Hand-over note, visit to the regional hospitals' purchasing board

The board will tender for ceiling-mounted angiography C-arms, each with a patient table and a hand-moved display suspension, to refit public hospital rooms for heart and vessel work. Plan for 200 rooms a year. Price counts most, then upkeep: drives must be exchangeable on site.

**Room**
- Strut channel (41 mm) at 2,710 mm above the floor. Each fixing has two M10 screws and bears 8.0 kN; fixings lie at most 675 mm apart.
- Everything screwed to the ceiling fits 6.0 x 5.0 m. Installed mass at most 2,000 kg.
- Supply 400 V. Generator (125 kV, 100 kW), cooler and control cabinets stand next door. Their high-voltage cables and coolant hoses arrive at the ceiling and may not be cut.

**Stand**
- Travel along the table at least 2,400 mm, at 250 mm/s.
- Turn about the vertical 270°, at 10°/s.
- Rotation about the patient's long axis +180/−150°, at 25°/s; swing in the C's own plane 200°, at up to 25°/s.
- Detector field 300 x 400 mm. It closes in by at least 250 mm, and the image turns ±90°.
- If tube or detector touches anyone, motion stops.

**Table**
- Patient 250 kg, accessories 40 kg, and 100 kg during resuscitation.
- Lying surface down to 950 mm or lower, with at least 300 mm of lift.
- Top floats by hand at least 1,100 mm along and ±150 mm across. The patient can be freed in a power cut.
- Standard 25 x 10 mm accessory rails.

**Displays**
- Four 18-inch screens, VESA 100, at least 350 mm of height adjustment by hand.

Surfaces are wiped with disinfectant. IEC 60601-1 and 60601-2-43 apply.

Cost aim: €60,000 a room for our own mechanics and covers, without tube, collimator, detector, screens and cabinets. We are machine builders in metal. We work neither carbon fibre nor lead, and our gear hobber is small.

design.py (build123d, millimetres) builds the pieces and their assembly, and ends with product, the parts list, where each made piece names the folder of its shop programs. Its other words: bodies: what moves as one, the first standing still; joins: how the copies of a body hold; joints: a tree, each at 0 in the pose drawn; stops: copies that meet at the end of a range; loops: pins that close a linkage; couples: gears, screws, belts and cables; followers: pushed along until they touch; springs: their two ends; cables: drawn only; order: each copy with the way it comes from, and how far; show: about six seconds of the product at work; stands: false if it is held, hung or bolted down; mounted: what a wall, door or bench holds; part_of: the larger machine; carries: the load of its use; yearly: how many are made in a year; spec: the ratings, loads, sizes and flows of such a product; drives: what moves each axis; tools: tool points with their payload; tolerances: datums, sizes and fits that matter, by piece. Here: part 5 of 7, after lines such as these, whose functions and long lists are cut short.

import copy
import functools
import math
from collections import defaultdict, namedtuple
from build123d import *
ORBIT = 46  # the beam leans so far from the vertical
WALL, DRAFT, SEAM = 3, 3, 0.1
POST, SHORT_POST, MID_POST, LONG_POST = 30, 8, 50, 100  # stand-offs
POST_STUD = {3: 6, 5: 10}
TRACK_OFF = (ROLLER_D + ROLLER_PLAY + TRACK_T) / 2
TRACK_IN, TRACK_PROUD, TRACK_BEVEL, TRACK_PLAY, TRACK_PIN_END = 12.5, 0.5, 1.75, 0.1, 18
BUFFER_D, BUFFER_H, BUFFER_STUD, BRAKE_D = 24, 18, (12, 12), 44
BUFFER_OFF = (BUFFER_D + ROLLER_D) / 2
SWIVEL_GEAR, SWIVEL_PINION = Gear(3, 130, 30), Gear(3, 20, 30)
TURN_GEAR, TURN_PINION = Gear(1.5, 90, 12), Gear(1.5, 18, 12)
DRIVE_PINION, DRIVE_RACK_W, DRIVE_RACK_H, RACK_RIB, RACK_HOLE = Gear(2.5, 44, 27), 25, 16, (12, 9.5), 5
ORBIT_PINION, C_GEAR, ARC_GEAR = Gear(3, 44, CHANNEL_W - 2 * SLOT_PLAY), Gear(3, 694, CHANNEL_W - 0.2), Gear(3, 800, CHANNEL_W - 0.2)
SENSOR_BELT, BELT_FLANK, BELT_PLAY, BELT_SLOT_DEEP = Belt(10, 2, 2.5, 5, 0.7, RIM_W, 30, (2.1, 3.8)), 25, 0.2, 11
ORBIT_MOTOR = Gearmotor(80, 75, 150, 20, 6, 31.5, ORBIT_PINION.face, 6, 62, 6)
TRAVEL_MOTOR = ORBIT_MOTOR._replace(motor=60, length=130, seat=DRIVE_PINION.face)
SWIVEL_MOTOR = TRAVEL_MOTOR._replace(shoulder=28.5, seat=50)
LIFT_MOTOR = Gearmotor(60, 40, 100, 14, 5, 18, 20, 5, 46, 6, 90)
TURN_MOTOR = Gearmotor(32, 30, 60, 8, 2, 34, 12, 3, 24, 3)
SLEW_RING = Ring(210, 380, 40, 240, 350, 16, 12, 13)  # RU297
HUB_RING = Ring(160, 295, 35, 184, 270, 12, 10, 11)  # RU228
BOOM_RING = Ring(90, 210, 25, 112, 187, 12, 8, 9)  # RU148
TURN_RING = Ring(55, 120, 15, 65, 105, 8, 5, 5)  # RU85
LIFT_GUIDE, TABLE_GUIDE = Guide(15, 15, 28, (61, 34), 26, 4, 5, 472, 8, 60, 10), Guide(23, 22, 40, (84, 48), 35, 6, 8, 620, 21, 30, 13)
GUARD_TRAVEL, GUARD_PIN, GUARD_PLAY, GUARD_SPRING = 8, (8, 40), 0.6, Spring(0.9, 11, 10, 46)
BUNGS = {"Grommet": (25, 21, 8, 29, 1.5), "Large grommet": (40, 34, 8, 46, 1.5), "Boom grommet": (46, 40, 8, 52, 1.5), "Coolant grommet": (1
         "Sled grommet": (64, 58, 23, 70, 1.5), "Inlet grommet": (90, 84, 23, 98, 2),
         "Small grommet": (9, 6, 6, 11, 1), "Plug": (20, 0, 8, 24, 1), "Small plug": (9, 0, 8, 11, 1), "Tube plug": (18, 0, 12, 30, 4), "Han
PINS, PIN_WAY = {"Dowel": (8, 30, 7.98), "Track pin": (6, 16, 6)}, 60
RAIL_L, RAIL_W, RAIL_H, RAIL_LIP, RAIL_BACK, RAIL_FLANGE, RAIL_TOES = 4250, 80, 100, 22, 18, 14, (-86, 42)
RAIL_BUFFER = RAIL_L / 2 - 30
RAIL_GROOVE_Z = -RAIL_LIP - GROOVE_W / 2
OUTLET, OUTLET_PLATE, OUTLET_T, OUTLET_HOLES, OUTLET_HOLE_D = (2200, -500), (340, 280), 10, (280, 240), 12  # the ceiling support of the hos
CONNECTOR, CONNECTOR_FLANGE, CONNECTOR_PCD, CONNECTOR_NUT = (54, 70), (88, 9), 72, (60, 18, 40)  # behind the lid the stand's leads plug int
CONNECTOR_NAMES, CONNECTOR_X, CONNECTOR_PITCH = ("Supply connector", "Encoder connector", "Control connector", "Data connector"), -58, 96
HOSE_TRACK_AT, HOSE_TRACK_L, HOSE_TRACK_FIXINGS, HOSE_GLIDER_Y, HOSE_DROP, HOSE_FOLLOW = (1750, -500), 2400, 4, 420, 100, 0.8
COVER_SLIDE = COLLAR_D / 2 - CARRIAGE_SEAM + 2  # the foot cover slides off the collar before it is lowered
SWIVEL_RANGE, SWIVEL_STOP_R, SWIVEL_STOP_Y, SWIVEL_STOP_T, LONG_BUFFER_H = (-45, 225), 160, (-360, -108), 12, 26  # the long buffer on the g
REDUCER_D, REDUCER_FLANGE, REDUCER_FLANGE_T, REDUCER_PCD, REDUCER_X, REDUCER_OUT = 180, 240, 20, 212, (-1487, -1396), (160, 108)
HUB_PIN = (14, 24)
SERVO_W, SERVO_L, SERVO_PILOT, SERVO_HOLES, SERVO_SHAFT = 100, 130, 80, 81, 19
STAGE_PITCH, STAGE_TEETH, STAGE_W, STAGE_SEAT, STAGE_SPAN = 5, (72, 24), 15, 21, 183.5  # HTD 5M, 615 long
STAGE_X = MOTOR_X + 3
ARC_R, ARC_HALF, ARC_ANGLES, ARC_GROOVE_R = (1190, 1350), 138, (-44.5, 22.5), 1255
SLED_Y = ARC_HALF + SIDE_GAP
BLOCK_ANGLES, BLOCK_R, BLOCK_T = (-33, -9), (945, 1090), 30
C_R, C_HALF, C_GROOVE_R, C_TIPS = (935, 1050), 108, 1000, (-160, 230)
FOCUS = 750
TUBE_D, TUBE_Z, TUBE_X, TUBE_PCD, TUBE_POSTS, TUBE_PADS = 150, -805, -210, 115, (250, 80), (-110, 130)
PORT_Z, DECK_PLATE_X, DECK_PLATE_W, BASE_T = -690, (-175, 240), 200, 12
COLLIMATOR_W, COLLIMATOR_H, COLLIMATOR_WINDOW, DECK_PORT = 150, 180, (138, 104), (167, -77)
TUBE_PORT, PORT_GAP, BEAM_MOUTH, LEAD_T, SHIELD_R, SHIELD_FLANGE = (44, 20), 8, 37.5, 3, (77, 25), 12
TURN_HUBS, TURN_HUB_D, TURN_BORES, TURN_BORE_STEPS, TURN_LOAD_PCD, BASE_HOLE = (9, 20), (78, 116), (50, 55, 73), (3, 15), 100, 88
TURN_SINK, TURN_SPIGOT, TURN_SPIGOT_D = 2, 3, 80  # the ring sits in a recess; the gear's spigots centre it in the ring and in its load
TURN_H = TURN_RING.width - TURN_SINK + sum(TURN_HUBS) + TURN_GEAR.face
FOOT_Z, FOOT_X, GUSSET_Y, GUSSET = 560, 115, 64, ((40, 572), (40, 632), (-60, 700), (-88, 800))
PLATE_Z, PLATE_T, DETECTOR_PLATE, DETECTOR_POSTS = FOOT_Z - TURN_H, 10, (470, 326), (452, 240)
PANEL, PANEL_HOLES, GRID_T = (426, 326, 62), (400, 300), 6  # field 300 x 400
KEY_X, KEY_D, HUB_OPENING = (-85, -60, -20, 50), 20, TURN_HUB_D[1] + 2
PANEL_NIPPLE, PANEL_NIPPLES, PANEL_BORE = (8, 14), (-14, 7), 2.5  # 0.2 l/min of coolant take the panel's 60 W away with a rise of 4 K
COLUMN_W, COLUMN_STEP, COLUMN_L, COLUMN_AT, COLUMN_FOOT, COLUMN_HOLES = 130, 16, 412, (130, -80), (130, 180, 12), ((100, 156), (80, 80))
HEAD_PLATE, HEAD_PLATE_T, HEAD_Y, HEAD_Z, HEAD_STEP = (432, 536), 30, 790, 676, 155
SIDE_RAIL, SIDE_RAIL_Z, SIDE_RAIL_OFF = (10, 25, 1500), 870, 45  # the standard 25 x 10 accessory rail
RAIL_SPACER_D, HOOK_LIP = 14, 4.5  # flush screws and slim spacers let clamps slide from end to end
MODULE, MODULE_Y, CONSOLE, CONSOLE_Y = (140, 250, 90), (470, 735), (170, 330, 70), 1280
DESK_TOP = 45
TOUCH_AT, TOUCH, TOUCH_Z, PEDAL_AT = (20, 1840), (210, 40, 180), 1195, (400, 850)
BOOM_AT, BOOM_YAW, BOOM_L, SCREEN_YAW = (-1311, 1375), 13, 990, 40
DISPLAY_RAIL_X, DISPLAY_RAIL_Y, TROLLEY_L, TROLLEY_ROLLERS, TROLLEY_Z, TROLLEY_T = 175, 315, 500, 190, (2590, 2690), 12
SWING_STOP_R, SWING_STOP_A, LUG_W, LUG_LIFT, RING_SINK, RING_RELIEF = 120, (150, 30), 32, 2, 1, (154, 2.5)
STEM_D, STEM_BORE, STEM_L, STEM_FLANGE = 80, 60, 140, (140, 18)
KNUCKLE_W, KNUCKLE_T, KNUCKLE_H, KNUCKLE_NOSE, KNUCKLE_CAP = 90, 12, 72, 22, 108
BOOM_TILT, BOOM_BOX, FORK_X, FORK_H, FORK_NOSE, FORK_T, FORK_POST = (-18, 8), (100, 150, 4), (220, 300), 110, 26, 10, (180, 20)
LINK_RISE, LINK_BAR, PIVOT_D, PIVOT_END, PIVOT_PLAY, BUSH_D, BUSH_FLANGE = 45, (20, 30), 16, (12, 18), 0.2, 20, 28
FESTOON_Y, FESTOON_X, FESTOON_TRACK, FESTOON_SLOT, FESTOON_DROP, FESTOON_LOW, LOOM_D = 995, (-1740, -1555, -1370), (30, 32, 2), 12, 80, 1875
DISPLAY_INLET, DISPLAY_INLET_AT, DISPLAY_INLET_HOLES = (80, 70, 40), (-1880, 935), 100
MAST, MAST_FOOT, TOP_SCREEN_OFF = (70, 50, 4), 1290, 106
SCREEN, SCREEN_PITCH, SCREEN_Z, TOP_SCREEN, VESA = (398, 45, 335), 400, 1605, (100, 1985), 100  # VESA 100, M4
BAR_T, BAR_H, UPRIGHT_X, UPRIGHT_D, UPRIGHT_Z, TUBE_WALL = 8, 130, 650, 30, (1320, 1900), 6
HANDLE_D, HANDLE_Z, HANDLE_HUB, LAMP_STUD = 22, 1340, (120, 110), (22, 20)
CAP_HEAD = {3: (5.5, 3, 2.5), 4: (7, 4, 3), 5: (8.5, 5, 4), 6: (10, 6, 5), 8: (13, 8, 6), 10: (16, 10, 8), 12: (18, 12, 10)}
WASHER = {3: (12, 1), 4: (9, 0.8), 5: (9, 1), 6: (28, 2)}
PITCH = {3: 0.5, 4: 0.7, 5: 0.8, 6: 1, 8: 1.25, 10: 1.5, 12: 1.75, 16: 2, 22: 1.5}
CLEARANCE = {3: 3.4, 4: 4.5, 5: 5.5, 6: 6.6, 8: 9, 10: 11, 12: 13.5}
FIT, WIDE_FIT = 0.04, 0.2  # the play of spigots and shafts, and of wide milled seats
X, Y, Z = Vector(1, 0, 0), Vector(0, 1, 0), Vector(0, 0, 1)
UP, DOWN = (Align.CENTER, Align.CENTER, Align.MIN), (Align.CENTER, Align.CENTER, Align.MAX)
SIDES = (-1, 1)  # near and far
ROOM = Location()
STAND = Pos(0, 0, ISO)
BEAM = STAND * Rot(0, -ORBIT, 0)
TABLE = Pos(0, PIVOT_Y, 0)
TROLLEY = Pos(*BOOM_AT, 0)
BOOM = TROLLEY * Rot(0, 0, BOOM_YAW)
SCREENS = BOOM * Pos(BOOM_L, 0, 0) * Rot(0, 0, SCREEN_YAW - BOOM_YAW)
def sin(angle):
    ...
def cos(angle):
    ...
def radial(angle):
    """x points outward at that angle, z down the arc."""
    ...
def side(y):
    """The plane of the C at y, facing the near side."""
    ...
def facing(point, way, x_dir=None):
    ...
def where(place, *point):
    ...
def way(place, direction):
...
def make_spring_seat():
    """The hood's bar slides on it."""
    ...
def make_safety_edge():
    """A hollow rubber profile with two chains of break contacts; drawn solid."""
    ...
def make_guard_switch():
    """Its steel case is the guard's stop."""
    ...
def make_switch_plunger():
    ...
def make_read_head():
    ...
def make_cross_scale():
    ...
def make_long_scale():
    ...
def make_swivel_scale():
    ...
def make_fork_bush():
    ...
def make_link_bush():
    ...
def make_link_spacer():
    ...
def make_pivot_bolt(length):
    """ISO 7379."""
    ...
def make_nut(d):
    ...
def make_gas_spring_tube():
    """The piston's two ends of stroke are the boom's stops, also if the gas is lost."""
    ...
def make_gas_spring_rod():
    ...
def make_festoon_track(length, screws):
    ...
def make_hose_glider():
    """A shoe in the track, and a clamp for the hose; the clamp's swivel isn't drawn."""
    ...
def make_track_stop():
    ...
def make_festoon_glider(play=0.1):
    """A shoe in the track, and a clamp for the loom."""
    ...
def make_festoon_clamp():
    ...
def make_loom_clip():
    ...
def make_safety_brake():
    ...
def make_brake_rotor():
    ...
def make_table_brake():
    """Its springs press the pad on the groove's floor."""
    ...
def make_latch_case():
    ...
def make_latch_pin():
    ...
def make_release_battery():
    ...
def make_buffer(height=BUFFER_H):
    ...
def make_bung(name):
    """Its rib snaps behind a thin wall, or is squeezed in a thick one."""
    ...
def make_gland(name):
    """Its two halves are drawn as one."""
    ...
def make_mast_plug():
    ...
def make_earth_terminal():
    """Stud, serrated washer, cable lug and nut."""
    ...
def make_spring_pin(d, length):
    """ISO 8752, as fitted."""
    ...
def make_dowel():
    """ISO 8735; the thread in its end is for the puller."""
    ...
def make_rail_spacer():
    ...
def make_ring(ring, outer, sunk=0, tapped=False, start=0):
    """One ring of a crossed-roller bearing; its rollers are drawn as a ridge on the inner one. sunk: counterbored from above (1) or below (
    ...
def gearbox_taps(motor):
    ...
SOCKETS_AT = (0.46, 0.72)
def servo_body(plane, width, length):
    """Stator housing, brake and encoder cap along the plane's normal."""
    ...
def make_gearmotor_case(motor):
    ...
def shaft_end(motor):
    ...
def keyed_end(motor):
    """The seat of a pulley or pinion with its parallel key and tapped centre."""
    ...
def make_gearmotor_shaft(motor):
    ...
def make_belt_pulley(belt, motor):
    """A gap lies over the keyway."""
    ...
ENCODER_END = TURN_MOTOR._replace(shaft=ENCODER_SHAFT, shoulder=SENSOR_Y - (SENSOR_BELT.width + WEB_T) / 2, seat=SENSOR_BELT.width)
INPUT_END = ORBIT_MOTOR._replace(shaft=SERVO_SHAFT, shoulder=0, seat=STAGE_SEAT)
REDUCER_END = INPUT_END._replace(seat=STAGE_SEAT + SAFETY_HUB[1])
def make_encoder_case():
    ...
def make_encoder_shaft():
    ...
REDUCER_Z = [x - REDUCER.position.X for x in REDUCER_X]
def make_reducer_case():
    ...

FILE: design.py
def make_reducer_output():
    with BuildPart() as output:
        turn(Turned([(REDUCER_OUT[0], REDUCER_Z[0] + 20.1, REDUCER_Z[1])], [(28.1, REDUCER_Z[0] + 20.1, 20), (0, 20, REDUCER_Z[1])]))
        tap(FLANGE_SCREWS.taps(REDUCER))
    return output.part


def make_reducer_input():
    with BuildPart() as shaft:
        boss([ROOM], 28, INPUT_PULLEY.position.X - REDUCER.position.X - 19.9)
        keyed_end(REDUCER_END)
    return shaft.part


def make_servo_case():
    with BuildPart() as case:
        servo_body(Plane(origin=(0, 0, 0), x_dir=X, z_dir=-Z), SERVO_W, SERVO_L)
        boss([facing((0, 0, -k * SERVO_L), X) for k in SOCKETS_AT], SERVO_W / 4, 0.68 * SERVO_W)
        slab(centred(SERVO_W, SERVO_W, 6), Plane.XY.offset(-16), 16)
        boss([ROOM], SERVO_PILOT, 3)
        bore([Pos(0, 0, 3)], 24.1, 93.1)
        boss([Pos(0, 0, -17.9)], 52, -52.2, Mode.SUBTRACT)
        tap(SERVO_SCREWS.taps(SERVO))
    return case.part


def make_servo_rotor():
    face = SERVO.position.X - STAGE_X
    with BuildPart() as rotor:
        boss([ROOM], 24, face - 90)
        boss([Pos(0, 0, face - 18)], 51, -52)
        keyed_end(INPUT_END)
    return rotor.part


def stage_r(teeth):
    return teeth * STAGE_PITCH / math.tau - 0.57


def make_stage_pulley(teeth):
    """HTD 5M, flanged."""
    radius, rim = stage_r(teeth), (STAGE_SEAT - STAGE_W) / 2 - 0.5
    with BuildPart() as pulley:
        boss([ROOM], 2 * radius, STAGE_SEAT)
        bore(on(ROOM, circle(2 * radius - 1, teeth), STAGE_SEAT), 3.2, STAGE_SEAT)
        boss([ROOM, Pos(0, 0, STAGE_SEAT - rim)], 2 * radius + 6, rim)
        Hole(SERVO_SHAFT / 2, STAGE_SEAT)
        keyway(INPUT_END, STAGE_SEAT)
    return pulley.part


def make_stage_belt():
    big, small = (stage_r(n) + 0.02 for n in STAGE_TEETH)
    lean = math.degrees(math.asin((big - small) / STAGE_SPAN))

    def loop(grow):
        a, b = big + grow, small + grow
        return outline([(a * sin(lean), a * cos(lean)), Bow(-a, 0), (a * sin(lean), -a * cos(lean)), (STAGE_SPAN + b * sin(lean), -b * cos(lean)), Bow(STAGE_SPAN + b, 0), (STAGE_SPAN + b * sin(lean), b * cos(lean))])

    with BuildPart() as belt:
        slab(loop(1.7) - loop(0), Plane.XY.offset(-STAGE_W / 2), STAGE_W)
    return belt.part


def guide_section(guide, play):
    w, n, h = guide.width / 2 + play, guide.width * 0.36 + play, guide.rail
    return outline([(y, x) for x, y in mirrored([(0, w), (0.45 * h, w), (0.58 * h, n), (0.68 * h, n), (0.8 * h, w), (h + play, w)])])


def make_guide_rail(guide):
    seats = rail_seats(guide, [ROOM])
    with BuildPart() as rail:
        slab(guide_section(guide, 0), Plane.YZ.offset(-guide.length / 2), guide.length)
        bore(seats, CLEARANCE[guide.screw], guide.seat)
        boss(seats, CAP_HEAD[guide.screw][0] + 1, guide.rail, Mode.SUBTRACT)
    return rail.part


def block_taps(guide):
    return Taps(guide.screw, block_seats(guide, [ROOM], 0), guide.tapped)


def make_guide_block(guide):
    (length, width), foot = guide.block, 0.3 * guide.rail
    with BuildPart() as carriage:
        block((-length / 3, length / 3), (-width / 2, width / 2), (foot, guide.height))
        block((-length / 2, length / 2), (0.5 - width / 2, width / 2 - 0.5), (foot, guide.height - 1))
        slab(guide_section(guide, 0.1), Plane.YZ.offset(-length), 2 * length, Mode.SUBTRACT)
        tap(block_taps(guide))
    return carriage.part


HV_SOCKETS = [facing((TUBE_X, s * 30, TUBE_Z + 22), -X) for s in SIDES]
COOLANT_PORTS = [facing((TUBE_X, s * 30, TUBE_Z - 30), -X) for s in SIDES]
COOLANT_BORE = 8
STATOR_SOCKET = facing((TUBE_X, 0, TUBE_Z - 12), -X)
TUBE_JOINTS = (TUBE_SCREWS, DECK_SCREWS, *TUBE_COVER_SCREWS)


def make_x_ray_tube():
    """Oil-filled housing with beam port, deck posts, cover pads, coolant nipples, and the sockets for high voltage and the anode's motor."""
    with BuildPart() as tube:
        boss([TUBE_FACE], TUBE_D, TUBE_X - C_TIPS[1])
        chamfer(tube.edges().filter_by(GeomType.CIRCLE), 4)
        boss([Pos(0, 0, -FOCUS)], 70, FOCUS + PORT_Z - PORT_GAP)
        bore([Pos(0, 0, PORT_Z - PORT_GAP)], *TUBE_PORT)
        boss(on(ROOM, grid(*TUBE_POSTS), PORT_Z), 22, -70)
        boss([seat for s in TUBE_COVER_SCREWS for seat in s.taps().seats], 24, -20)
        boss(HV_SOCKETS, 36, 22)
        boss([*COOLANT_PORTS, STATOR_SOCKET], 14, 18)
        bore([port * Pos(0, 0, 18) for port in COOLANT_PORTS], COOLANT_BORE, 60)
        boss([facing(where(COOLANT_PORTS[0], 0, 0, -36), Y)], COOLANT_BORE, (COOLANT_PORTS[1].position - COOLANT_PORTS[0].position).length, Mode.SUBTRACT)
        tap(*(s.taps() for s in TUBE_JOINTS))
    return tube.part


def make_port_cone():
    """It sits in the tube's port, and the deck holds its flange down."""
    (port, depth), face, top = TUBE_PORT, PORT_Z - PORT_GAP, PORT_Z + BASE_T - TURN_SINK - 1
    foot = face - depth + 1
    bores = [(BEAM_MOUTH * (FOCUS + z + 1) / (FOCUS + top), z, z + 1) for z in (foot, top - 1)]
    with BuildPart() as cone:
        turn(Turned([(port - WIDE_FIT, foot, face), (BASE_HOLE + 6, face, PORT_Z), (BASE_HOLE - 1, PORT_Z, top)], bores), 0.3)
    return cone.part

def shield_outline(grow):
    """Round the turntable's gear and its pinion."""
    (big, small), span = (r + grow for r in SHIELD_R), TURN_DRIVE.position.X
    lean = math.degrees(math.asin((big - small) / span))
    flank = lambda s: [(big * sin(lean), s * big * cos(lean)), (span + small * sin(lean), s * small * cos(lean))][::-s]
    return outline([*flank(-1), Bow(span + small, 0), *flank(1), Bow(-big, 0)])


def make_turntable_shield():
    base = Plane(TURNTABLES[0])
    with BuildPart() as shield:
        slab(shield_outline(SHIELD_FLANGE), base, LEAD_T)
        slab(shield_outline(0), base, TURN_H - 1)
        slab(shield_outline(-LEAD_T), base, TURN_H - 1 - LEAD_T, Mode.SUBTRACT)
        bore([TURNTABLES[0] * Pos(0, 0, TURN_H)], HUB_OPENING, 2 * LEAD_T)
        clear(SHIELD_SCREWS)
    return shield.part


def make_collimator():
    with BuildPart() as collimator:
        slab(centred(COLLIMATOR_W, COLLIMATOR_W, 22), Plane.XY, COLLIMATOR_H - 20)
        slab(centred(COLLIMATOR_W - 4, COLLIMATOR_W - 4, 20), Plane.XY, COLLIMATOR_H)  # dose chamber
        slab(centred(*COLLIMATOR_WINDOW, 4), Plane.XY.offset(COLLIMATOR_H - 4), 4, Mode.SUBTRACT)
        bore([FLIP], TURN_SPIGOT_D, 12)
        tap(TURN_LOAD_SCREWS[0].taps(TURNTABLES[0] * Pos(0, 0, TURN_H)))
    return collimator.part


PANEL_PORTS = [Pos(PANEL_NIPPLES[0], s * PANEL_NIPPLES[1], PLATE_Z - PLATE_T + PANEL_NIPPLE[1]) for s in SIDES]


def make_flat_detector():
    """With its scatter grid, and the nipples of its cold plate."""
    top = PLATE_Z - PLATE_T
    with BuildPart() as panel:
        slab(centred(*PANEL[:2], 12), Plane.XY.offset(top - PANEL[2]), PANEL[2])
        slab(centred(384, 290, 4), Plane.XY.offset(top - PANEL[2] - GRID_T), GRID_T)
        boss(PANEL_PORTS, PANEL_NIPPLE[0], -PANEL_NIPPLE[1])
        bore(PANEL_PORTS, PANEL_BORE, PANEL_NIPPLE[1] + 8)
        slab(centred(*PANEL_HOLES, 60), Plane.XY.offset(top - 10), 4, Mode.SUBTRACT)
        clear(PANEL_SCREWS)
        counterbore(PANEL_SCREWS, PANEL[2])
    return panel.part


def make_key_pad():
    with BuildPart() as pad:
        slab(rounded((KEY_X[0] - 16, KEY_X[-1] + 16), (-13, 13), 6), Plane.XY, 1)
        boss([Pos(x, 0, 0) for x in KEY_X], KEY_D, 3.5)
    return pad.part


def make_column_base():
    with BuildPart() as column:
        slab(centred(*COLUMN_FOOT[:2], 10), Plane.XY, COLUMN_FOOT[2])
        slab(centred(COLUMN_W, COLUMN_W, 14), Plane.XY, COLUMN_L)
        slab(centred(COLUMN_W - COLUMN_STEP + 0.2, COLUMN_W - COLUMN_STEP + 0.2, 10), Plane.XY.offset(COLUMN_FOOT[2]), COLUMN_L, Mode.SUBTRACT)
        clear(COLUMN_FOOT_SCREWS, place=COLUMNS[0])
    return column.part


def make_column_ram():
    with BuildPart() as ram:  # the middle one of the column's three sections is left out
        slab(centred(COLUMN_W - COLUMN_STEP, COLUMN_W - COLUMN_STEP, 10), Plane.XY.offset(COLUMN_H - COLUMN_L), COLUMN_L)
        tap(COLUMN_HEAD_SCREWS.taps(COLUMNS[0], slice(4)))
    return ram.part


def rail_hook(length):
    """The slide-on clamp of a tableside unit, for the 25 x 10 rail; its lips pass the spacers."""
    w, h, _ = SIDE_RAIL
    block((-w / 2 - 7, w / 2 + 14), (-length / 2, length / 2), (-h / 2 - 8, h / 2 + 8))
    block((-w / 2, w / 2), (-length, length), (-h / 2, h / 2), Mode.SUBTRACT)
    block((-2 * w, 0), (-length, length), (HOOK_LIP - h / 2, h / 2 - HOOK_LIP), Mode.SUBTRACT)


def desk(size):
    """A housing with a sloping top, beside the rail."""
    width, length, height = size
    slab(outline([(16, DESK_TOP - height), (16 + width, DESK_TOP - height), (16 + width, DESK_TOP - 25), (16, DESK_TOP)], 12), side(length / 2), length)
    rail_hook(70)
    return Pos(16 + width / 2, 0, DESK_TOP - 12.5) * Rot(0, math.degrees(math.atan2(25, width)), 0)


def make_control_module():
    with BuildPart() as module:
        top = desk(MODULE)
        sticks = on(top, ((10, -75), (10, 10)), -1)
        with Locations(*sticks):
            Cone(24, 8, 18, align=UP)
        boss(sticks, 12, 40)
        boss([stick * Pos(0, 0, 36) for stick in sticks], 28, 24)
        boss([sticks[0] * Pos(0, 0, 50)], 52, 14)  # panning knob: the top floats while it is pressed
        boss(on(top, [(-42, y) for y in (-80, -45, -10, 25)], -1), 16, 4)
        boss(on(top, [(10, 85)], -1), 22, 18)  # emergency stop
        boss(on(top, [(10, 85)], 14), 40, 12)
    return module.part


def make_console():
    with BuildPart() as console:
        top = desk(CONSOLE)
        slab(centred(CONSOLE[0] - 50, CONSOLE[1] - 100, 4), Plane(top * Pos(0, -20, -2)), 5, Mode.SUBTRACT)
        boss(on(top, [(0, 130)], -1), 26, 30)
    return console.part


def make_touch_display():
    width, depth, height = TOUCH
    middle = TOUCH_Z - TOUCH_PLACE.position.Z
    face = Plane(Rot(0, 0, 45) * side(0).location * Pos(0, middle, -depth / 2))
    with BuildPart() as display:
        boss([ROOM], 110, 6)
        boss([ROOM], 34, middle - height / 2 + 10)
        slab(centred(width, height, 14), face, depth)
        slab(Pos(-15, 0) * centred(width - 74, height - 44, 3), face.offset(depth - 2), 2, Mode.SUBTRACT)
        knob, *keys = on(face.location, [(width / 2 - 27, z) for z in (55, 10, -20, -50)], depth)
        boss([knob], 26, 10)
        boss(keys, 16, 2)
        clear(TOUCH_SCREWS, place=TOUCH_PLACE)
    return display.part


def make_foot_switch():
    with BuildPart() as switch:
        slab(centred(200, 320, 20), Plane.XY, 12)
        block((-92, -50), (-150, 150), (0, 48))
        for y in (-10, 145):
            slab(outline([(-50, 10), (88, 10), (88, 24), (-50, 42)], 3), side(y), 135)
    return switch.part


SCREEN_TAPS = Taps(4, on(ROOM, grid(VESA, VESA)), 11)


def make_screen():
    width, depth, height = SCREEN
    with BuildPart() as screen:
        slab(centred(width, height, 6), Plane.XY.offset(-depth), depth - 15)
        slab(centred(width - 90, height - 90, 20), Plane.XY.offset(-15), 15)
        slab(centred(width - 40, height - 46, 1), Plane.XY.offset(-depth), 3, Mode.SUBTRACT)
        boss(on(FLIP, [(x, 11 - height / 2) for x in range(-40, 41, 20)], depth), 8, 1.5)  # keys
        tap(SCREEN_TAPS)
    return screen.part


def make_connector():
    """A flanged socket, wired from the ceiling, with the stand's plug and its coupling nut. Each of the four has its own insert and key."""
    (d, length), (nut, low, high) = CONNECTOR, CONNECTOR_NUT
    flange, thickness = CONNECTOR_FLANGE
    with BuildPart() as connector:
        turn(Turned([(d, 1 - OUTLET_T, 0), (flange, 0, thickness), (d, thickness, low), (nut, low, high), (d - 12, high, length)], [(0, 1 - OUTLET_T, length)]))
        clear(CONNECTOR_SCREWS, place=CONNECTORS[0])
    return connector.part


def make_display_inlet():
    length, width, height = DISPLAY_INLET
    with BuildPart() as inlet:
        slab(centred(DISPLAY_INLET_HOLES + 20, width), Plane.XY, WALL)
        slab(centred(length, width, 6), Plane.XY, height)
        boss([Pos(0, 0, height)], LOOM_D + 14, 15)  # the loom's gland
        clear(DISPLAY_INLET_SCREWS)
    return inlet.part


def make_warning_lamp():
    with BuildPart() as lamp:
        boss([ROOM], UPRIGHT_D, 30)
        fillet(lamp.edges().sort_by(Axis.Z)[-1], 12)
        boss([ROOM], LAMP_STUD[0], -LAMP_STUD[1])
    return lamp.part


def make_screw_plug():
    with BuildPart() as plug:
        turn(Turned([(LAMP_STUD[0], -LAMP_STUD[1], 0), (UPRIGHT_D, 0, 5)], [(0, -LAMP_STUD[1], 5)]))
        hex_socket(5, 10, 7)
    return plug.part

def fit(name, piece):
    return [place * piece for place in PLACES[name]]


def screws(d, length):
    return fit(f"Screw M{d}x{length}", make_screw(d, length))


def pivot_bolts(length):
    return fit(f"Pivot bolt {length} long", make_pivot_bolt(length))


def bungs(name):
    return fit(name, make_bung(name))


def glands(name):
    return fit(name, make_gland(name))


def at(frame, places, piece):
    return [frame * place * piece for place in places]


def output(drive, motor, turn_by=0):
    """Where a pulley or pinion sits, turned so that its teeth mesh."""
    return drive * Rot(0, 0, turn_by) * Pos(0, 0, motor.shoulder)


def track_pair(place, x, z=0):
    return [place * Pos(x, 0, z + s * TRACK_OFF) * Rot(0, 90 - 90 * s, 0) for s in SIDES]


# Turn of each output shaft from its motor's axis, so that a gap meets a tooth
DRIVE_TURN, ORBIT_TURN = 180 / DRIVE_PINION.teeth, 180 / ORBIT_PINION.teeth
SWIVEL_TURN, LIFT_TURN, TURN_TURN = 90 + 180 / SWIVEL_PINION.teeth, -90, 90 + 180 / TURN_PINION.teeth

if __name__ == "__main__":
    carriage_case = make_gearmotor_case(TRAVEL_MOTOR)
    roller_block, gusset, slide_end, slide_cheek = make_roller_block(), make_lift_gusset(), make_slide_end(), make_slide_cheek()
    about_head = Pos(0, HEAD_Y, 0) * Rot(0, 0, 180) * Pos(0, -HEAD_Y, 0)
    arc_grooves, c_grooves = ([Pos(0, s * (half - TRACK_IN), 0) for s in SIDES] for half in (ARC_HALF, C_HALF))
    assembly = Compound(children=[
        *at(ROOM, RAILS, make_ceiling_rail()),  # Ceiling rail
        *at(ROOM, [p for rail in RAILS for p in track_pair(rail, TRACK_IN - RAIL_W / 2, RAIL_GROOVE_Z)], make_rail_track()),  # Rail track
        TRAVEL_RACK_PLACE * make_travel_rack(),  # Travel rack-1
        OUTLET_PLACE * make_outlet_plate(),  # Outlet plate-1
        OUTLET_PLACE * make_outlet_box(),  # Outlet box-1
        OUTLET_FLOOR_PLACE * make_outlet_floor(),  # Outlet floor-1
        *at(ROOM, SOCKETS, make_hose_socket()),  # Hose socket
        OUTLET_PLACE * make_outlet_lid(),  # Outlet lid-1
        OUTLET_PLACE * CONNECTORS[0] * make_connector(),  # Supply connector-1
        OUTLET_PLACE * CONNECTORS[1] * make_connector(),  # Encoder connector-1
        OUTLET_PLACE * CONNECTORS[2] * make_connector(),  # Control connector-1
        OUTLET_PLACE * CONNECTORS[3] * make_connector(),  # Data connector-1
        HOSE_TRACK * make_festoon_track(HOSE_TRACK_L, HOSE_TRACK_SCREWS),  # Hose track-1
        HOSE_GLIDER * make_hose_glider(),  # Hose glider-1
        *at(ROOM, HOSE_TRACK_STOPS, make_track_stop()),  # Track stop
        STAND * make_drive_side(),  # Drive side-1
        STAND * make_idle_side(),  # Idle side-1
        *at(STAND, map(beam_place, (1, 2)), make_deck_beam()),  # Deck beam
        *at(STAND, map(beam_place, (0, 3)), make_end_beam()),  # End beam
        STAND * make_carriage_deck(),  # Carriage deck-1
        STAND * make_motor_shelf(),  # Motor shelf-1
        STAND * make_swivel_stop(),  # Swivel stop-1
        STAND * make_head_cover(),  # Head cover-1
        STAND * make_foot_cover(),  # Foot cover-1
        STAND * TRAVEL_DRIVE * carriage_case,  # Travel gearmotor-1
        STAND * TRAVEL_DRIVE * Rot(0, 0, DRIVE_TURN) * make_gearmotor_shaft(TRAVEL_MOTOR),  # Travel output-1
        STAND * output(TRAVEL_DRIVE, TRAVEL_MOTOR, DRIVE_TURN) * make_drive_pinion(),  # Drive pinion-1
        STAND * SWIVEL_DRIVE * carriage_case,  # Swivel gearmotor-1
        STAND * SWIVEL_DRIVE * Rot(0, 0, SWIVEL_TURN) * make_gearmotor_shaft(SWIVEL_MOTOR),  # Swivel output-1
        STAND * output(SWIVEL_DRIVE, SWIVEL_MOTOR, SWIVEL_TURN) * make_swivel_pinion(),  # Swivel pinion-1
        *at(ROOM, (STAND * SLEW, TABLE_RING), make_ring(SLEW_RING, True, sunk=1)),  # Slewing outer ring
        *at(ROOM, (STAND * SLEW, TABLE_RING), make_ring(SLEW_RING, False)),  # Slewing inner ring
        STAND * SWIVEL_GEAR_PLACE * make_swivel_gear(),  # Swivel gear-1
        STAND * make_swivel_neck(),  # Swivel neck-1
        STAND * TOP_PAD * make_swivel_collar(),  # Swivel collar-1
        STAND * make_support_arm(),  # Support arm-1
        STAND * make_cable_duct(),  # Cable duct-1
        STAND * make_swivel_cowl(),  # Swivel cowl-1
        STAND * CUFF * make_duct_cuff(),  # Duct cuff-1
        STAND * SERVICE * make_service_cover(),  # Service cover-1
        STAND * HUB_PAD * make_hub_drum(),  # Hub drum-1
        STAND * FLANGE_PLACE * make_hub_flange(),  # Hub flange-1
        STAND * SHIM_PLACE * make_hub_shim(),  # Hub shim-1
        STAND * HUB * make_ring(HUB_RING, True, sunk=1),  # Hub outer ring-1
        STAND * HUB * make_ring(HUB_RING, False, tapped=True),  # Hub inner ring-1
        STAND * REDUCER * make_reducer_case(),  # Reducer case-1
        STAND * REDUCER * make_reducer_output(),  # Reducer output-1
        STAND * INPUT_PULLEY * make_reducer_input(),  # Reducer input-1
        STAND * INPUT_PULLEY * make_stage_pulley(STAGE_TEETH[0]),  # Input pulley-1
        STAND * make_motor_plate(),  # Motor plate-1
        STAND * SAFETY * make_safety_brake(),  # Safety brake-1
        STAND * INPUT_PULLEY * Pos(0, 0, STAGE_SEAT) * make_brake_rotor(),  # Brake rotor-1
        STAND * SERVO * make_servo_case(),  # Rotation motor-1
        STAND * SERVO_PULLEY * make_servo_rotor(),  # Rotation rotor-1
        STAND * SERVO_PULLEY * make_stage_pulley(STAGE_TEETH[1]),  # Motor pulley-1
        STAND * facing((STAGE_X + STAGE_SEAT / 2, 0, 0), X, Z) * make_stage_belt(),  # Rotation belt-1
        STAND * make_outer_arc(),  # Outer arc-1
        *at(STAND, arc_grooves, make_arc_inner_track()),  # Arc inner track
        *at(STAND, arc_grooves, make_arc_outer_track()),  # Arc outer track
        *at(STAND, both_sides(ARC_FLOOR_TRACK), make_arc_floor_track()),  # Arc floor track
        STAND * ARC_ENDS[0] * make_arc_toe(),  # Arc toe-1
        STAND * ARC_ENDS[1] * make_arc_cap(),  # Arc cap-1
        STAND * ARC_RACK_PLACE * make_arc_rack(),  # Arc rack-1
        STAND * make_arc_strip(),  # Arc strip-1
        *at(STAND, FENDER_FEET, make_fender_foot()),  # Fender foot
        STAND * FENDER * make_fender_bar(),  # Fender bar-1
        STAND * SADDLE * make_hub_saddle(),  # Hub saddle-1
        STAND * make_near_cheek(),  # Near cheek-1
        STAND * make_far_cheek(),  # Far cheek-1
        *at(STAND, (ROOM, Pos(0, 2 * SLED_Y - BLOCK_T, 0)), roller_block),  # Roller block
        *at(STAND, TIES, make_sled_tie()),  # Sled tie
        *at(STAND, WIPERS, make_sled_wiper()),  # Sled wiper
        STAND * make_drive_web(),  # Drive web-1
        *at(STAND, (ORBIT_DRIVE, SLED_DRIVE), make_gearmotor_case(ORBIT_MOTOR)),  # Orbit gearmotor
        *at(STAND, [place * Rot(0, 0, ORBIT_TURN) for place in (ORBIT_DRIVE, SLED_DRIVE)], make_gearmotor_shaft(ORBIT_MOTOR)),  # Orbit output
        *at(STAND, [output(place, ORBIT_MOTOR, ORBIT_TURN) for place in (ORBIT_DRIVE, SLED_DRIVE)], make_orbit_pinion()),  # Orbit pinion
        STAND * ENCODER * make_encoder_case(),  # Orbit encoder-1
        STAND * ENCODER * make_encoder_shaft(),  # Encoder shaft-1
        STAND * output(ENCODER, ENCODER_END) * make_belt_pulley(SENSOR_BELT, ENCODER_END),  # Sensor pulley-1
        STAND * make_near_sled_cover(),  # Near sled cover-1
        STAND * make_far_sled_cover(),  # Far sled cover-1
        *at(STAND, ELBOWS, make_hose_elbow()),  # Hose elbow
        BEAM * make_c_arc(),  # C arc-1
        *at(BEAM, c_grooves, make_c_inner_track()),  # C inner track
        *at(BEAM, c_grooves, make_c_outer_track()),  # C outer track
        *at(BEAM, both_sides(C_FLOOR_TRACK), make_c_floor_track()),  # C floor track
        BEAM * C_RACK_PLACE * make_c_rack(),  # C rack-1
        *at(BEAM, C_STRIPS, make_c_strip()),  # C strip
        BEAM * make_sensor_belt(),  # Sensor belt-1
        BEAM * FITTING * make_c_fitting(),  # C fitting-1
        BEAM * FITTING * make_c_fitting_mate(),  # C fitting mate-1
        BEAM * make_tube_bracket(),  # Tube bracket-1
        BEAM * make_end_cap(),  # End cap-1
        BEAM * make_x_ray_tube(),  # X-ray tube-1
        BEAM * make_port_cone(),  # Port cone-1
        BEAM * make_turntable_shield(),  # Turntable shield-1
        BEAM * make_near_tube_cover(),  # Near tube cover-1
        BEAM * make_far_tube_cover(),  # Far tube cover-1
        BEAM * make_collimator_deck(),  # Collimator deck-1
        *at(BEAM, HOOD_BARS, make_hood_bar()),  # Hood bar
        BEAM * make_near_hood(),  # Near hood-1
        BEAM * make_far_hood(),  # Far hood-1
        BEAM * TURNTABLES[0] * Pos(0, 0, TURN_H) * make_collimator(),  # Collimator-1
        *at(BEAM, TURN_RINGS, make_ring(TURN_RING, True, tapped=True, start=22.5)),  # Turntable outer ring
        *at(BEAM, TURN_RINGS, make_ring(TURN_RING, False, sunk=-1)),  # Turntable inner ring
        *at(BEAM, TURN_GEAR_PLACES, make_turntable_gear()),  # Turntable gear
        *at(BEAM, [t * TURN_DRIVE for t in TURNTABLES], make_gearmotor_case(TURN_MOTOR)),  # Turntable gearmotor
        *at(BEAM, [t * TURN_DRIVE * Rot(0, 0, TURN_TURN) for t in TURNTABLES], make_gearmotor_shaft(TURN_MOTOR)),  # Turntable output
        *at(BEAM, [output(t * TURN_DRIVE, TURN_MOTOR, TURN_TURN) for t in TURNTABLES], make_turntable_pinion()),  # Turntable pinion
        BEAM * make_lift_bracket(),  # Lift bracket-1
        BEAM * make_fin_web(),  # Fin web-1
        BEAM * make_near_fin_cover(),  # Near fin cover-1
        BEAM * make_far_fin_cover(),  # Far fin cover-1
        BEAM * LIFT_DRIVE * make_gearmotor_case(LIFT_MOTOR),  # Lift gearmotor-1
        BEAM * LIFT_DRIVE * Rot(0, 0, LIFT_TURN) * make_gearmotor_shaft(LIFT_MOTOR),  # Lift output-1
        BEAM * output(LIFT_DRIVE, LIFT_MOTOR, LIFT_TURN) * make_lift_pinion(),  # Lift pinion-1
        *at(BEAM, GUIDE_BLOCKS, make_guide_block(LIFT_GUIDE)),  # Guide block
        *at(BEAM, GUIDES, make_guide_rail(LIFT_GUIDE)),  # Guide rail
        BEAM * make_lift_rack(),  # Lift rack-1
        BEAM * make_lift_slide(),  # Lift slide-1
        BEAM * make_lift_foot(),  # Lift foot-1
        *at(BEAM, (ROOM, Pos(0, 2 * GUSSET_Y + BASE_T, 0)), gusset),  # Lift gusset
        BEAM * make_near_lift_cover(),  # Near lift cover-1
        BEAM * make_far_lift_cover(),  # Far lift cover-1
        BEAM * make_near_lift_sleeve(),  # Near lift sleeve-1
        BEAM * make_far_lift_sleeve(),  # Far lift sleeve-1
        BEAM * make_detector_plate(),  # Detector plate-1
        BEAM * make_flat_detector(),  # Flat detector-1
        BEAM * make_detector_back(),  # Detector back-1
        BEAM * make_guard_frame(),  # Guard frame-1
        BEAM * make_safety_edge(),  # Safety edge-1
        BEAM * make_detector_guard(),  # Detector guard-1
        *at(BEAM, KEY_PADS, make_key_pad()),  # Key pad
        TABLE * make_plinth(),  # Plinth-1
        TABLE_RING * Pos(0, 0, SLEW_RING.width) * make_ring_spacer(),  # Ring spacer-1
        TABLE_RING * Pos(0, 0, SLEW_RING.width) * make_swivel_scale(),  # Swivel scale-1
        TABLE * make_turn_plate(),  # Turn plate-1
        LATCH * make_latch_pin(),  # Latch pin-1
        BATTERY_PLACE * make_release_battery(),  # Release battery-1
        TABLE * make_pillar(),  # Pillar-1
        *at(ROOM, PILLAR_GUIDES, make_guide_rail(TABLE_GUIDE)),  # Pillar rail
        *at(ROOM, PILLAR_BLOCKS, make_guide_block(TABLE_GUIDE)),  # Pillar block
        *at(ROOM, PACKINGS, make_sleeve_packing()),  # Sleeve packing
        TABLE * make_sleeve(),  # Sleeve-1
        *at(ROOM, COLUMNS, make_column_base()),  # Column base
        *at(ROOM, COLUMNS, make_column_ram()),  # Column ram
        *at(ROOM, LOWER_SHROUDS, make_lower_shroud()),  # Lower shroud
        *at(ROOM, LOWER_SHROUDS, make_inner_shroud()),  # Inner shroud
        *at(ROOM, UPPER_SHROUDS, make_upper_shroud()),  # Upper shroud
        Pos(0, HEAD_Y, 0) * make_head_plate(),  # Head plate-1
        *at(ROOM, CROSS_RAILS, make_cross_rail()),  # Cross rail
        *at(ROOM, [p for rail in CROSS_RAILS for p in track_pair(rail, TRACK_IN)], make_cross_track()),  # Cross track
        *at(ROOM, [rail * SLIDE_FLOOR for rail in CROSS_RAILS], make_cross_floor_track()),  # Cross floor track
        *at(ROOM, (ROOM, about_head), slide_end),  # Slide end
        *at(ROOM, (ROOM, about_head), slide_cheek),  # Slide cheek
        *at(ROOM, LONG_RAILS, make_long_rail()),  # Long rail
        *at(ROOM, [p for rail in LONG_RAILS for p in track_pair(rail, TRACK_IN)], make_long_track()),  # Long track
        *at(ROOM, [rail * SLIDE_FLOOR for rail in LONG_RAILS], make_long_floor_track()),  # Long floor track
        CROSS_RAILS[0] * make_cross_scale(),  # Cross scale-1
        LONG_RAILS[1] * make_long_scale(),  # Long scale-1
        ROOM * make_tabletop(),  # Tabletop-1
        ROOM * make_mattress(),  # Mattress-1
        ROOM * make_mattress_cover(),  # Mattress cover-1
        ROOM * make_mattress_base(),  # Mattress base-1
        ROOM * make_foot_deck(),  # Foot deck-1
        *at(ROOM, SIDE_RAILS, make_accessory_rail()),  # Accessory rail
        *at(ROOM, [Pos(MODULE_X, y, SIDE_RAIL_Z) for y in MODULE_Y], make_control_module()),  # Control module
        Pos(MODULE_X, CONSOLE_Y + 120, SIDE_RAIL_Z) * make_console(),  # Console-1
        TOUCH_PLACE * make_touch_display(),  # Touch display-1
        Pos(*PEDAL_AT, 0) * make_foot_switch(),  # Foot switch-1
        *at(TROLLEY, TROLLEY_HALVES, make_trolley_side()),  # Trolley side
        TROLLEY * make_trolley_deck(),  # Trolley deck-1
        *at(TROLLEY, TROLLEY_HALVES, make_trolley_cover()),  # Trolley cover
        *at(ROOM, BOOM_RINGS, make_ring(BOOM_RING, True, tapped=True)),  # Boom outer ring
        *at(ROOM, BOOM_RINGS, make_ring(BOOM_RING, False, sunk=-1)),  # Boom inner ring
        *at(ROOM, STEMS, make_boom_stem()),  # Boom stem
        *at(ROOM, LUGS, make_stop_lug()),  # Stop lug
        BOOM * make_boom_tube(),  # Boom tube-1
        *at(BOOM, FORKS, make_boom_fork()),  # Boom fork
        *at(BOOM, KNUCKLES, make_knuckle_cap()),  # Knuckle cap
        *at(BOOM, KNUCKLE_CHEEKS, make_knuckle_cheek()),  # Knuckle cheek
        BOOM * make_level_link(),  # Level link-1
        *at(BOOM, STRUTS, make_gas_spring_tube()),  # Gas spring tube
        *at(BOOM, STRUTS, make_gas_spring_rod()),  # Gas spring rod
        DISPLAY_INLET_PLACE * make_display_inlet(),  # Display inlet-1
        FESTOON_PLACE * make_festoon_track(RAIL_L, FESTOON_SCREWS),  # Festoon track-1
        GLIDERS[0] * make_festoon_clamp(),  # Festoon clamp-1
        *at(ROOM, GLIDERS[1:], make_festoon_glider()),  # Festoon glider
        TROLLEY * LOOM_CLIP * make_loom_clip(),  # Loom clip-1
        BOOM * make_near_boom_cover(),  # Near boom cover-1
        BOOM * make_far_boom_cover(),  # Far boom cover-1
        BOOM * make_near_barrel_cover(),  # Near barrel cover-1
        BOOM * make_far_barrel_cover(),  # Far barrel cover-1
        SCREENS * make_hanger_plate(),  # Hanger plate-1
        SCREENS * make_screen_mast(),  # Screen mast-1
        SCREENS * Pos(0, 0, MAST_FOOT) * make_mast_plug(),  # Mast plug-1
        SCREENS * make_screen_bar(),  # Screen bar-1
        SCREENS * facing((0, -MAST[1] / 2, TOP_SCREEN[1]), -Y) * make_screen_stub(),  # Screen stub-1
        SCREENS * make_top_screen_bar(),  # Top screen bar-1
        *at(SCREENS, UPRIGHTS, make_upright()),  # Upright
        SCREENS * UPRIGHTS[0] * Pos(0, 0, UPRIGHT_Z[1]) * make_warning_lamp(),  # Warning lamp-1
        SCREENS * UPRIGHTS[1] * Pos(0, 0, UPRIGHT_Z[1]) * make_screw_plug(),  # Screw plug-1
        SCREENS * make_handle_rail(),  # Handle rail-1
        SCREENS * HANDLE_HUB_PLACE * make_handle_hub(),  # Handle hub-1
        *at(SCREENS, SCREEN_PLACES, make_screen()),  # Screen

        *at(ROOM, [b * Pos(0, 0, SHORT_POST) for b in BOARDS], make_interface_board()),  # Interface board
        *fit("Track roller", make_track_roller()),  # Track roller
        *fit("Table brake", make_table_brake()),  # Table brake
        *fit("Buffer", make_buffer()),  # Buffer
        *fit("Long buffer", make_buffer(LONG_BUFFER_H)),  # Long buffer
        *fit("Latch case", make_latch_case()),  # Latch case
        *fit("Eccentric roller", make_eccentric_roller()),  # Eccentric roller
        *fit("Guide pin", make_guide_pin(*GUARD_PIN)),  # Guide pin
        *fit("Hood pin", make_guide_pin(GUARD_PIN[0], POST)),  # Hood pin
        *fit("Hood spring", make_hood_spring()),  # Hood spring
        *fit("Spring seat", make_spring_seat()),  # Spring seat
        *fit("Guard cone", make_guard_cone()),  # Guard cone
        *fit("Guard spring", make_guard_spring()),  # Guard spring
        *fit("Guard switch", make_guard_switch()),  # Guard switch
        *fit("Switch plunger", make_switch_plunger()),  # Switch plunger
        *fit("Read head", make_read_head()),  # Read head
        *fit("Fork bush", make_fork_bush()),  # Fork bush
        *fit("Link bush", make_link_bush()),  # Link bush
        *fit("Link spacer", make_link_spacer()),  # Link spacer
        *fit("Pivot nut", make_nut(PIVOT_END[0])),  # Pivot nut
        *fit("Fitting nut", make_nut(FITTING_EAR_SCREWS.d)),  # Fitting nut
        *pivot_bolts(KNUCKLE_W),  # Pivot bolt 90 long
        *pivot_bolts(BOOM_BOX[0]),  # Pivot bolt 100 long
        *pivot_bolts(FORK_W),  # Pivot bolt 120 long
        *fit("Spring pin", make_spring_pin(*HUB_PIN)),  # Spring pin
        *fit("Track pin", make_spring_pin(*PINS["Track pin"][:2])),  # Track pin
        *fit("Dowel", make_dowel()),  # Dowel
        *fit("Earth terminal", make_earth_terminal()),  # Earth terminal
        *bungs("Grommet"),  # Grommet
        *bungs("Small grommet"),  # Small grommet
        *bungs("Large grommet"),  # Large grommet
        *bungs("Boom grommet"),  # Boom grommet
        *bungs("Coolant grommet"),  # Coolant grommet
        *bungs("Sled grommet"),  # Sled grommet
        *bungs("Inlet grommet"),  # Inlet grommet
        *glands("Hose gland"),  # Hose gland
        *glands("Reducing gland"),  # Reducing gland
        *glands("Small gland"),  # Small gland
        *bungs("Plug"),  # Plug
        *bungs("Small plug"),  # Small plug
        *bungs("Tube plug"),  # Tube plug
        *bungs("Handle plug"),  # Handle plug
        *fit("Rail spacer", make_rail_spacer()),  # Rail spacer
        *fit("Button screw M5x6", make_button_screw(5, 6)),  # Button screw M5x6
        *fit("Button screw M5x8", make_button_screw(5, 8)),  # Button screw M5x8
        *fit("Button screw M5x10", make_button_screw(5, 10)),  # Button screw M5x10
        *fit("Button screw M5x16", make_button_screw(5, 16)),  # Button screw M5x16
        *fit("Countersunk screw M3x10", make_countersunk_screw(3, 10)),  # Countersunk screw M3x10
        *fit("Countersunk screw M5x30", make_countersunk_screw(5, 30)),  # Countersunk screw M5x30
        *fit("Countersunk screw M8x70", make_countersunk_screw(8, 70)),  # Countersunk screw M8x70
        *fit("Ceiling screw M10x40", make_screw(10, 40)),  # Ceiling screw M10x40
        *fit("Ceiling screw M6x25", make_screw(6, 25)),  # Ceiling screw M6x25
        *fit("Post M3x8", make_post(3, 8)),  # Post M3x8
        *fit("Post M5x10", make_post(5, 10)),  # Post M5x10
        *fit("Post M5x20", make_post(5, 20)),  # Post M5x20
        *fit("Post M5x30", make_post(5, 30)),  # Post M5x30
        *fit("Post M5x50", make_post(5, 50)),  # Post M5x50
        *fit("Post M5x100", make_post(5, 100)),  # Post M5x100
        *fit("Post M5x120", make_post(5, 120)),  # Post M5x120
        *screws(3, 6),  # Screw M3x6
        *screws(3, 16),  # Screw M3x16
        *screws(4, 12),  # Screw M4x12
        *screws(4, 16),  # Screw M4x16
        *screws(4, 20),  # Screw M4x20
        *screws(5, 12),  # Screw M5x12
        *screws(5, 16),  # Screw M5x16
        *screws(5, 20),  # Screw M5x20
        *screws(5, 25),  # Screw M5x25
        *screws(5, 40),  # Screw M5x40
        *screws(6, 16),  # Screw M6x16
        *screws(6, 20),  # Screw M6x20
        *screws(6, 25),  # Screw M6x25
        *screws(6, 30),  # Screw M6x30
        *screws(6, 35),  # Screw M6x35
        *screws(6, 55),  # Screw M6x55
        *screws(6, 90),  # Screw M6x90
        *screws(8, 25),  # Screw M8x25
        *screws(8, 30),  # Screw M8x30
        *screws(8, 40),  # Screw M8x40
        *screws(8, 55),  # Screw M8x55
        *screws(10, 30),  # Screw M10x30
        *screws(10, 40),  # Screw M10x40
        *screws(10, 45),  # Screw M10x45
        *screws(10, 55),  # Screw M10x55
        *screws(12, 35),  # Screw M12x35
        *screws(12, 40),  # Screw M12x40
        *screws(12, 45),  # Screw M12x45
        *screws(12, 65),  # Screw M12x65
        *screws(12, 160),  # Screw M12x160
        *fit("Shaft screw M3x10", make_washer_screw(3, 10)),  # Shaft screw M3x10
        *fit("Shaft screw M6x16", make_washer_screw(6, 16)),  # Shaft screw M6x16
        *fit("Sems screw M4x25", make_washer_screw(4, 25 - WASHER[4][1])),  # Sems screw M4x25
        *fit("Sems screw M5x25", make_washer_screw(5, 25 - WASHER[5][1])),  # Sems screw M5x25
    ])


# ------------------------------------------------------------------ product
def made(material, finish, names):
    return {name: {"folder": name.lower().replace(" ", "_"), "material": material, "finish": finish} for name in names.split(", ")}


def threads(*holes):
    return [{"male": False, "d": h.d, "pitch": PITCH[h.d], "from": xyz(where(seat)), "to": xyz(where(seat, 0, 0, -h.depth))} for h in holes for seat in h.seats]


def stud(d, length, shank=0):
    return [{"male": True, "d": d, "pitch": PITCH[d], "from": [0, 0, -shank], "to": [0, 0, -shank - length]}]


def bought(name, grams, finish="steel", tapped=(), **more):
    return {"bought": name, "grams": grams, "finish": finish, **({"threads": list(tapped)} if tapped else {}), **more}


def gearmotor(case, shaft, name, motor, grams):
    return {case: bought(name, grams[0], "black paint", threads(gearbox_taps(motor))), shaft: bought(name, grams[1], "steel", threads(shaft_end(motor)))}


def ring_pair(kind, ring, grams, outer=(), inner=()):
    name = f"crossed-roller bearing {ring.bore} x {ring.od} x {ring.width}, sealed"
    return {f"{kind} outer ring": bought(name, grams[0], "steel", threads(*outer)), f"{kind} inner ring": bought(name, grams[1], "steel", threads(*inner))}


def bung(name, finish):
    hole, inside, length, flange, thickness = BUNGS[name]
    grams = ((hole**2 - inside**2) * length + (flange**2 - inside**2) * thickness) / 1100
    return bought(f"rubber {name.lower()} for a {hole} hole" + f", bore {inside}" * bool(inside), round(grams, 1), finish, material="rubber")


def fastener(name):
    kind, _, size = name.rpartition(" M")
    d, length = (int(n) for n in size.split("x"))
    grams = round(d * d * (length + 2 * d) / 160, 1)
    return {"Screw": {"bought": f"ISO4762 M{size}", "finish": "zinc steel"},
            "Button screw": {"bought": f"ISO7380 M{size}", "finish": "stainless steel"},
            "Countersunk screw": {"bought": f"ISO10642 M{size}", "finish": "stainless steel"},
            "Ceiling screw": {"bought": f"ISO4762 M{size}", "finish": "zinc steel", "hosted": True},  # into the nuts of the strut channel
            "Shaft screw": bought(f"cap screw M{size} with captive end washer", grams, "zinc steel", stud(d, length)),
            "Sems screw": bought(f"cap screw M{size} with captive plain washer", grams, "zinc steel", stud(d, length - WASHER.get(d, (0, 0))[1])),
            "Post": bought(f"hexagon stand-off M{size}, male-female", 2 * grams, "zinc steel", stud(d, POST_STUD.get(d, 0)) + threads(post_taps(d, length)))}[kind]


def xyz(vector):
    return [round(v, 4) + 0 for v in vector]


def each(name, *numbers):
    return [f"{name}-{k}" for k in numbers]


def one(names):
    return [name if name[-1].isdigit() else f"{name}-1" for name in names.split(", ")]


def series(name, count, first=1):
    return each(name, *range(first, first + count))


def joined(how, base, *others):
    return [[other, base, how] for other in others]


def hinge(name, on_body, moves, place, **more):
    return {"name": name, "type": "hinge", "on": on_body, "moves": moves, "at": xyz(where(place)), "axis": xyz(way(place, Z)), **more}


def slide(name, on_body, moves, point, axis, stroke, **more):
    return {"name": name, "type": "slide", "on": on_body, "moves": moves, "at": xyz(point), "axis": xyz(axis), "range": list(stroke), **more}


def couple(follows, drive, ratio, between, **more):
    return {"follows": follows, "drive": drive, "ratio": round(ratio, 6), "between": one(between), **more}


def drive(joint, by, rated, peak, speed):
    return {"joint": joint, "by": one(by), "rated": rated, "peak": peak, "speed": speed, "brake": True}


def put(names, direction=None, travel=0):
    names = names if isinstance(names, list) else [names] if names[0] == "@" else one(names)
    return [{"put": names, **({"from": xyz(direction), "travel": travel} if travel else {})}]


def wound(name):
    return [{"put": one(name), "in_place": "wound"}]


def group(name, steps, direction, travel):
    """Built aside, then fitted as one."""
    return [{"group": name, "steps": steps}, *put(f"@{name}", direction, travel)]


def run_in(*joints, posts=False, sideways=None, room=5):
    """Screws, studs, bungs or stand-offs, each along its own axis; in a narrow place they come to it sideways, from the nearer side."""
    steps = []
    for joint in joints:
        ways, length = defaultdict(list), (max(POST_STUD.values()) if posts else joint.length) + room
        middle = sum((seat.position for seat in joint.seats), Vector()) / len(joint.seats)
        for name, seat in zip(joint.posts if posts else joint.names, joint.seats):
            ways[tuple(xyz(way(joint.frame * seat, Z))), sideways and math.copysign(1, (seat.position - middle).dot(sideways))].append(name)
        for (direction, s), names in ways.items():
            steps += [{"put": names, "path": [xyz(Vector(direction) * length), xyz(sideways * s)]}] if sideways else put(names, direction, length)
    return steps


def covered(cover, screws, direction, travel=300):
    return run_in(screws, posts=True) * bool(screws.post) + put(cover, direction, travel) + run_in(screws)


def halves(cover, screws, across=Y):
    return [step for half, s, joint in zip(("Near", "Far"), SIDES, screws) for step in covered(f"{half} {cover}", joint, s * across)]


def pair(name, across, travel):
    return [step for k, s in enumerate(SIDES) for step in put(f"{name}-{k + 1}", s * across, travel)]


def tracks(arc, frame, angles, pins, screws):
    """The tip of each flank track is laid into its seat near the upper end, and the track is pushed round the arc from there."""
    outward, fed = way(frame * radial(angles[1] - 5), X), {"at": xyz(where(frame)), "axis": xyz(Y), "angle": angles[1] - angles[0] - 10}
    return ([{"put": [f"{arc} {kind} track-{n}"], "turn": fed, "path": [xyz(outward * lift), xyz(40 * s * Y)]} for kind, lift in (("inner", 8), ("outer", -8)) for n, s in enumerate(SIDES, 1)]
            + run_in(pins, room=PIN_WAY) + pair(f"{arc} floor track", Y, 40) + run_in(*screws))


def gripped(*ends):
    return [step for gland in ends for step in run_in(gland, gland.screws)]


def meshed(name, steps, angle):
    """Built aside, brought into the plane of the arcs, and moved outward until pinion and rack mesh."""
    return [{"group": name, "steps": steps}, {"put": [f"@{name}"], "path": [xyz(-40 * way(radial(angle), X)), xyz(-400 * Y)]}]


def switched(guard, direction):
    return [step for names in zip(guard.switches.names, guard.plungers) for step in put(list(names), direction, 20)]


def bolted(*bolts):
    return [step for bolt, nut in bolts for step in put([bolt], -WY, 160) + put([nut], WY, 30)]


def knuckle(k):
    """Welded aside, then pinned to beam and link."""
    n, place = k + 1, BOOM * KNUCKLES[k]
    up, out = way(place, Z), -way(place, X)
    steps = (put(f"Knuckle cap-{n}") + put(series("Knuckle cheek", 2, 2 * k + 1), -up, 50) + put(f"Boom stem-{n}", up, 50) + put(f"Stop lug-{n}", way(LUGS[k], X), 30)
             + run_in(LUG_STOPS[k]) + put(BOOM_GROMMETS[k].names, up, STEM_L + 20))
    return group(f"knuckle {n}", steps, out, 200) + put(LINK_SLEEVES[k], out, 100) + bolted(*KNUCKLE_BOLTS[k])


def loop(bodies, place):
    return {"between": bodies, "at": xyz(where(place)), "axis": xyz(way(place, Z))}


def geared(unit, place, screws, wheel, end_screw):
    """A gearmotor goes on from behind its plate, then its wheel from the front."""
    return put(unit, -way(place, Z), 120) + run_in(screws) + put(wheel, way(place, Z), 80) + run_in(end_screw)


def board(k):
    return covered(f"Interface board-{k + 1}", BOARD_SCREWS[k], way(BOARDS[k], Z), 60)


def turntable(k, base_steps):
    """From the load toward the base."""
    n, place = k + 1, BEAM * TURNTABLES[k]
    back = -way(place, Z)
    motor = geared(f"Turntable gearmotor-{n}, Turntable output-{n}", place * TURN_DRIVE, TURN_MOTOR_SCREWS[k], f"Turntable pinion-{n}", TURN_PINION_SCREWS[k])
    return (put(f"Turntable gear-{n}", back, 60) + run_in(TURN_LOAD_SCREWS[k]) + put(f"Turntable outer ring-{n}, Turntable inner ring-{n}", back, 60) + run_in(TURN_GEAR_SCREWS[k])
            + group(f"{LOADS[k]} base", base_steps + motor, back, 120) + run_in(TURN_BASE_SCREWS[k]))


def lined(rail, track, k, place, length, pins, *floor):
    """A rail and the tracks that slide into its dovetails."""
    return put(f"{rail}-{k + 1}") + put(series(track, 2, 2 * k + 1) + [f"{name}-{k + 1}" for name in floor], way(place, Y), length + 10) + run_in(pins[k])


def only(joint, pick):
    part = copy.copy(joint)
    part.names, part.seats = joint.names[pick], joint.seats[pick]
    return part


def share(joint, k, of):
    count = len(joint.names) // of
    return only(joint, slice(k * count, (k + 1) * count))


def singly(joint):
    return run_in(*(only(joint, slice(k, k + 1)) for k in range(len(joint.names))))


def ceiling_rail(k):
    return group(f"rail {k + 1}", lined("Ceiling rail", "Rail track", k, RAILS[k], RAIL_L, RAIL_PINS), -Z, 200) + run_in(share(RAIL_SCREWS, k, 4))


BX, BZ, SX, SY, WX, WY = way(BEAM, X), way(BEAM, Z), way(SCREENS, X), way(SCREENS, Y), way(BOOM, X), way(BOOM, Y)
WHITE, BLUE, GREY = "#e4e4e2 paint", "#a3bcdc paint", "#55565a paint"
REDUCER_RATIO = 153
REDUCER_NAME, LATCH_NAME = f"cycloidal reducer {REDUCER_RATIO}:1, 1620 Nm", "solenoid index bolt 24 V 10 W, spring-locked, ground pin, stud M16"
COLUMN_NAME = "three-section telescopic column linear actuator 48 V 400 W, 4 kN, 375 stroke, self-locking"
SAFETY_NAME = "spring-applied brake 24 V 30 W, 16 Nm, with hollow-shaft encoder"
SWITCH_NAME = "stop bolt M8 with plunger switch 24 V, two positive-opening contacts"
STRUT_NAME = "gas spring 20/40, 5000 N, with a friction brake that holds any position"
ORBIT_AXIS = STAND * side(0).location
PARKED, HEADWARD, UPRIGHT_BEAM, SCREENS_AWAY = {"travel": -2300}, {"travel": -700, "sled": -12, "orbit": -34}, {"orbit": -ORBIT}, {"boom swing": 60}
ARC_TRACKS, C_TRACKS = ([name for kind in ("floor", "inner", "outer") for name in series(f"{arc} {kind} track", 2)] for arc in ("Arc", "C"))
TROLLEY_RUN = [DISPLAY_RAIL_X + s * (RAIL_BUFFER - BUFFER_OFF - TROLLEY_ROLLERS) - BOOM_AT[0] for s in SIDES]

SWING_GAP = 2 * math.degrees(math.asin(BUFFER_D / 2 / SWING_STOP_R))
BOOM_SWING, SCREEN_SWING = ([end - 360 + SWING_GAP, end - SWING_GAP] for end in (180 - BOOM_YAW, SWING_STOP_A[0] - SWING_STOP_A[1]))

OUTLET_STEPS = (
    put("Outlet plate") + put("Outlet box", -Z, 50) + put("Outlet floor", -Z, 50) + put("Hose socket", -Z, 50) + run_in(OUTLET_EARTH) + covered(", ".join(CONNECTOR_NAMES), CONNECTOR_SCREWS, -Z) + gripped(SOCKET_GLANDS[0]))
CARRIAGE_STEPS = (
    put("Carriage deck") + put(series("Deck beam", 2), Z, 150) + put("Drive side", X, 100) + put("Idle side", -X, 100) + put(series("End beam", 2), Z, 300) + put("Hose socket-2", X, 150)
    + run_in(CARRIAGE_ROLLERS, CARRIAGE_EARTH, INLET_GROMMET) + gripped(SOCKET_GLANDS[1]) + put("Slewing outer ring, Slewing inner ring", Z, 250) + run_in(SLEW_SCREWS)
    + covered("Travel gearmotor, Travel output", TRAVEL_MOTOR_SCREWS, -X, 120) + run_in(HEAD_COVER_SCREWS, FOOT_COVER_SCREWS, posts=True))
CARRIAGE_COVER_STEPS = (
    [{"put": one("Head cover"), "path": [xyz(-3 * Z), xyz(-1000 * Y)]}, {"put": one("Foot cover"), "path": [xyz(-3 * Z), xyz(COVER_SLIDE * Y), xyz(-200 * Z)]}] + run_in(HEAD_COVER_SCREWS, FOOT_COVER_SCREWS))
ARM_STEPS = (
    put("Support arm") + run_in(FIXTURE_PLUGS, ARM_EARTH) + put("Hub drum", X, 100) + put("Reducer case, Reducer output, Reducer input", X, 200) + run_in(REDUCER_SCREWS)
    + put("Hub outer ring, Hub inner ring", X, 100) + run_in(HUB_RING_SCREWS) + put("Hub shim", X, 100) + group("flange", put("Hub flange") + put(HUB_PINS, X, 30), X, 100) + run_in(FLANGE_SCREWS)
    + put("Input pulley", -X, 250) + run_in(MOTOR_PLATE_SCREWS, posts=True)
    + group("rotation drive", put("Motor plate") + geared("Rotation motor, Rotation rotor", SERVO, SERVO_SCREWS, "Motor pulley", SERVO_PULLEY_SCREW), -X, 300)
    + run_in(MOTOR_PLATE_SCREWS) + wound("Rotation belt") + covered("Safety brake, Brake rotor", SAFETY_SCREWS, -X) + run_in(INPUT_PULLEY_SCREW) + covered("Service cover", SERVICE_SCREWS, way(SERVICE, X))
    + group("cuff", put("Duct cuff") + put(CUFF_GLAND.names, -way(CUFF, Z), 160) + run_in(CUFF_GLAND.screws), -Y, 300) + run_in(CUFF_SCREWS)
    + covered("Cable duct", DUCT_SCREWS, -Y) + covered("Swivel cowl", COWL_SCREWS, -Y))
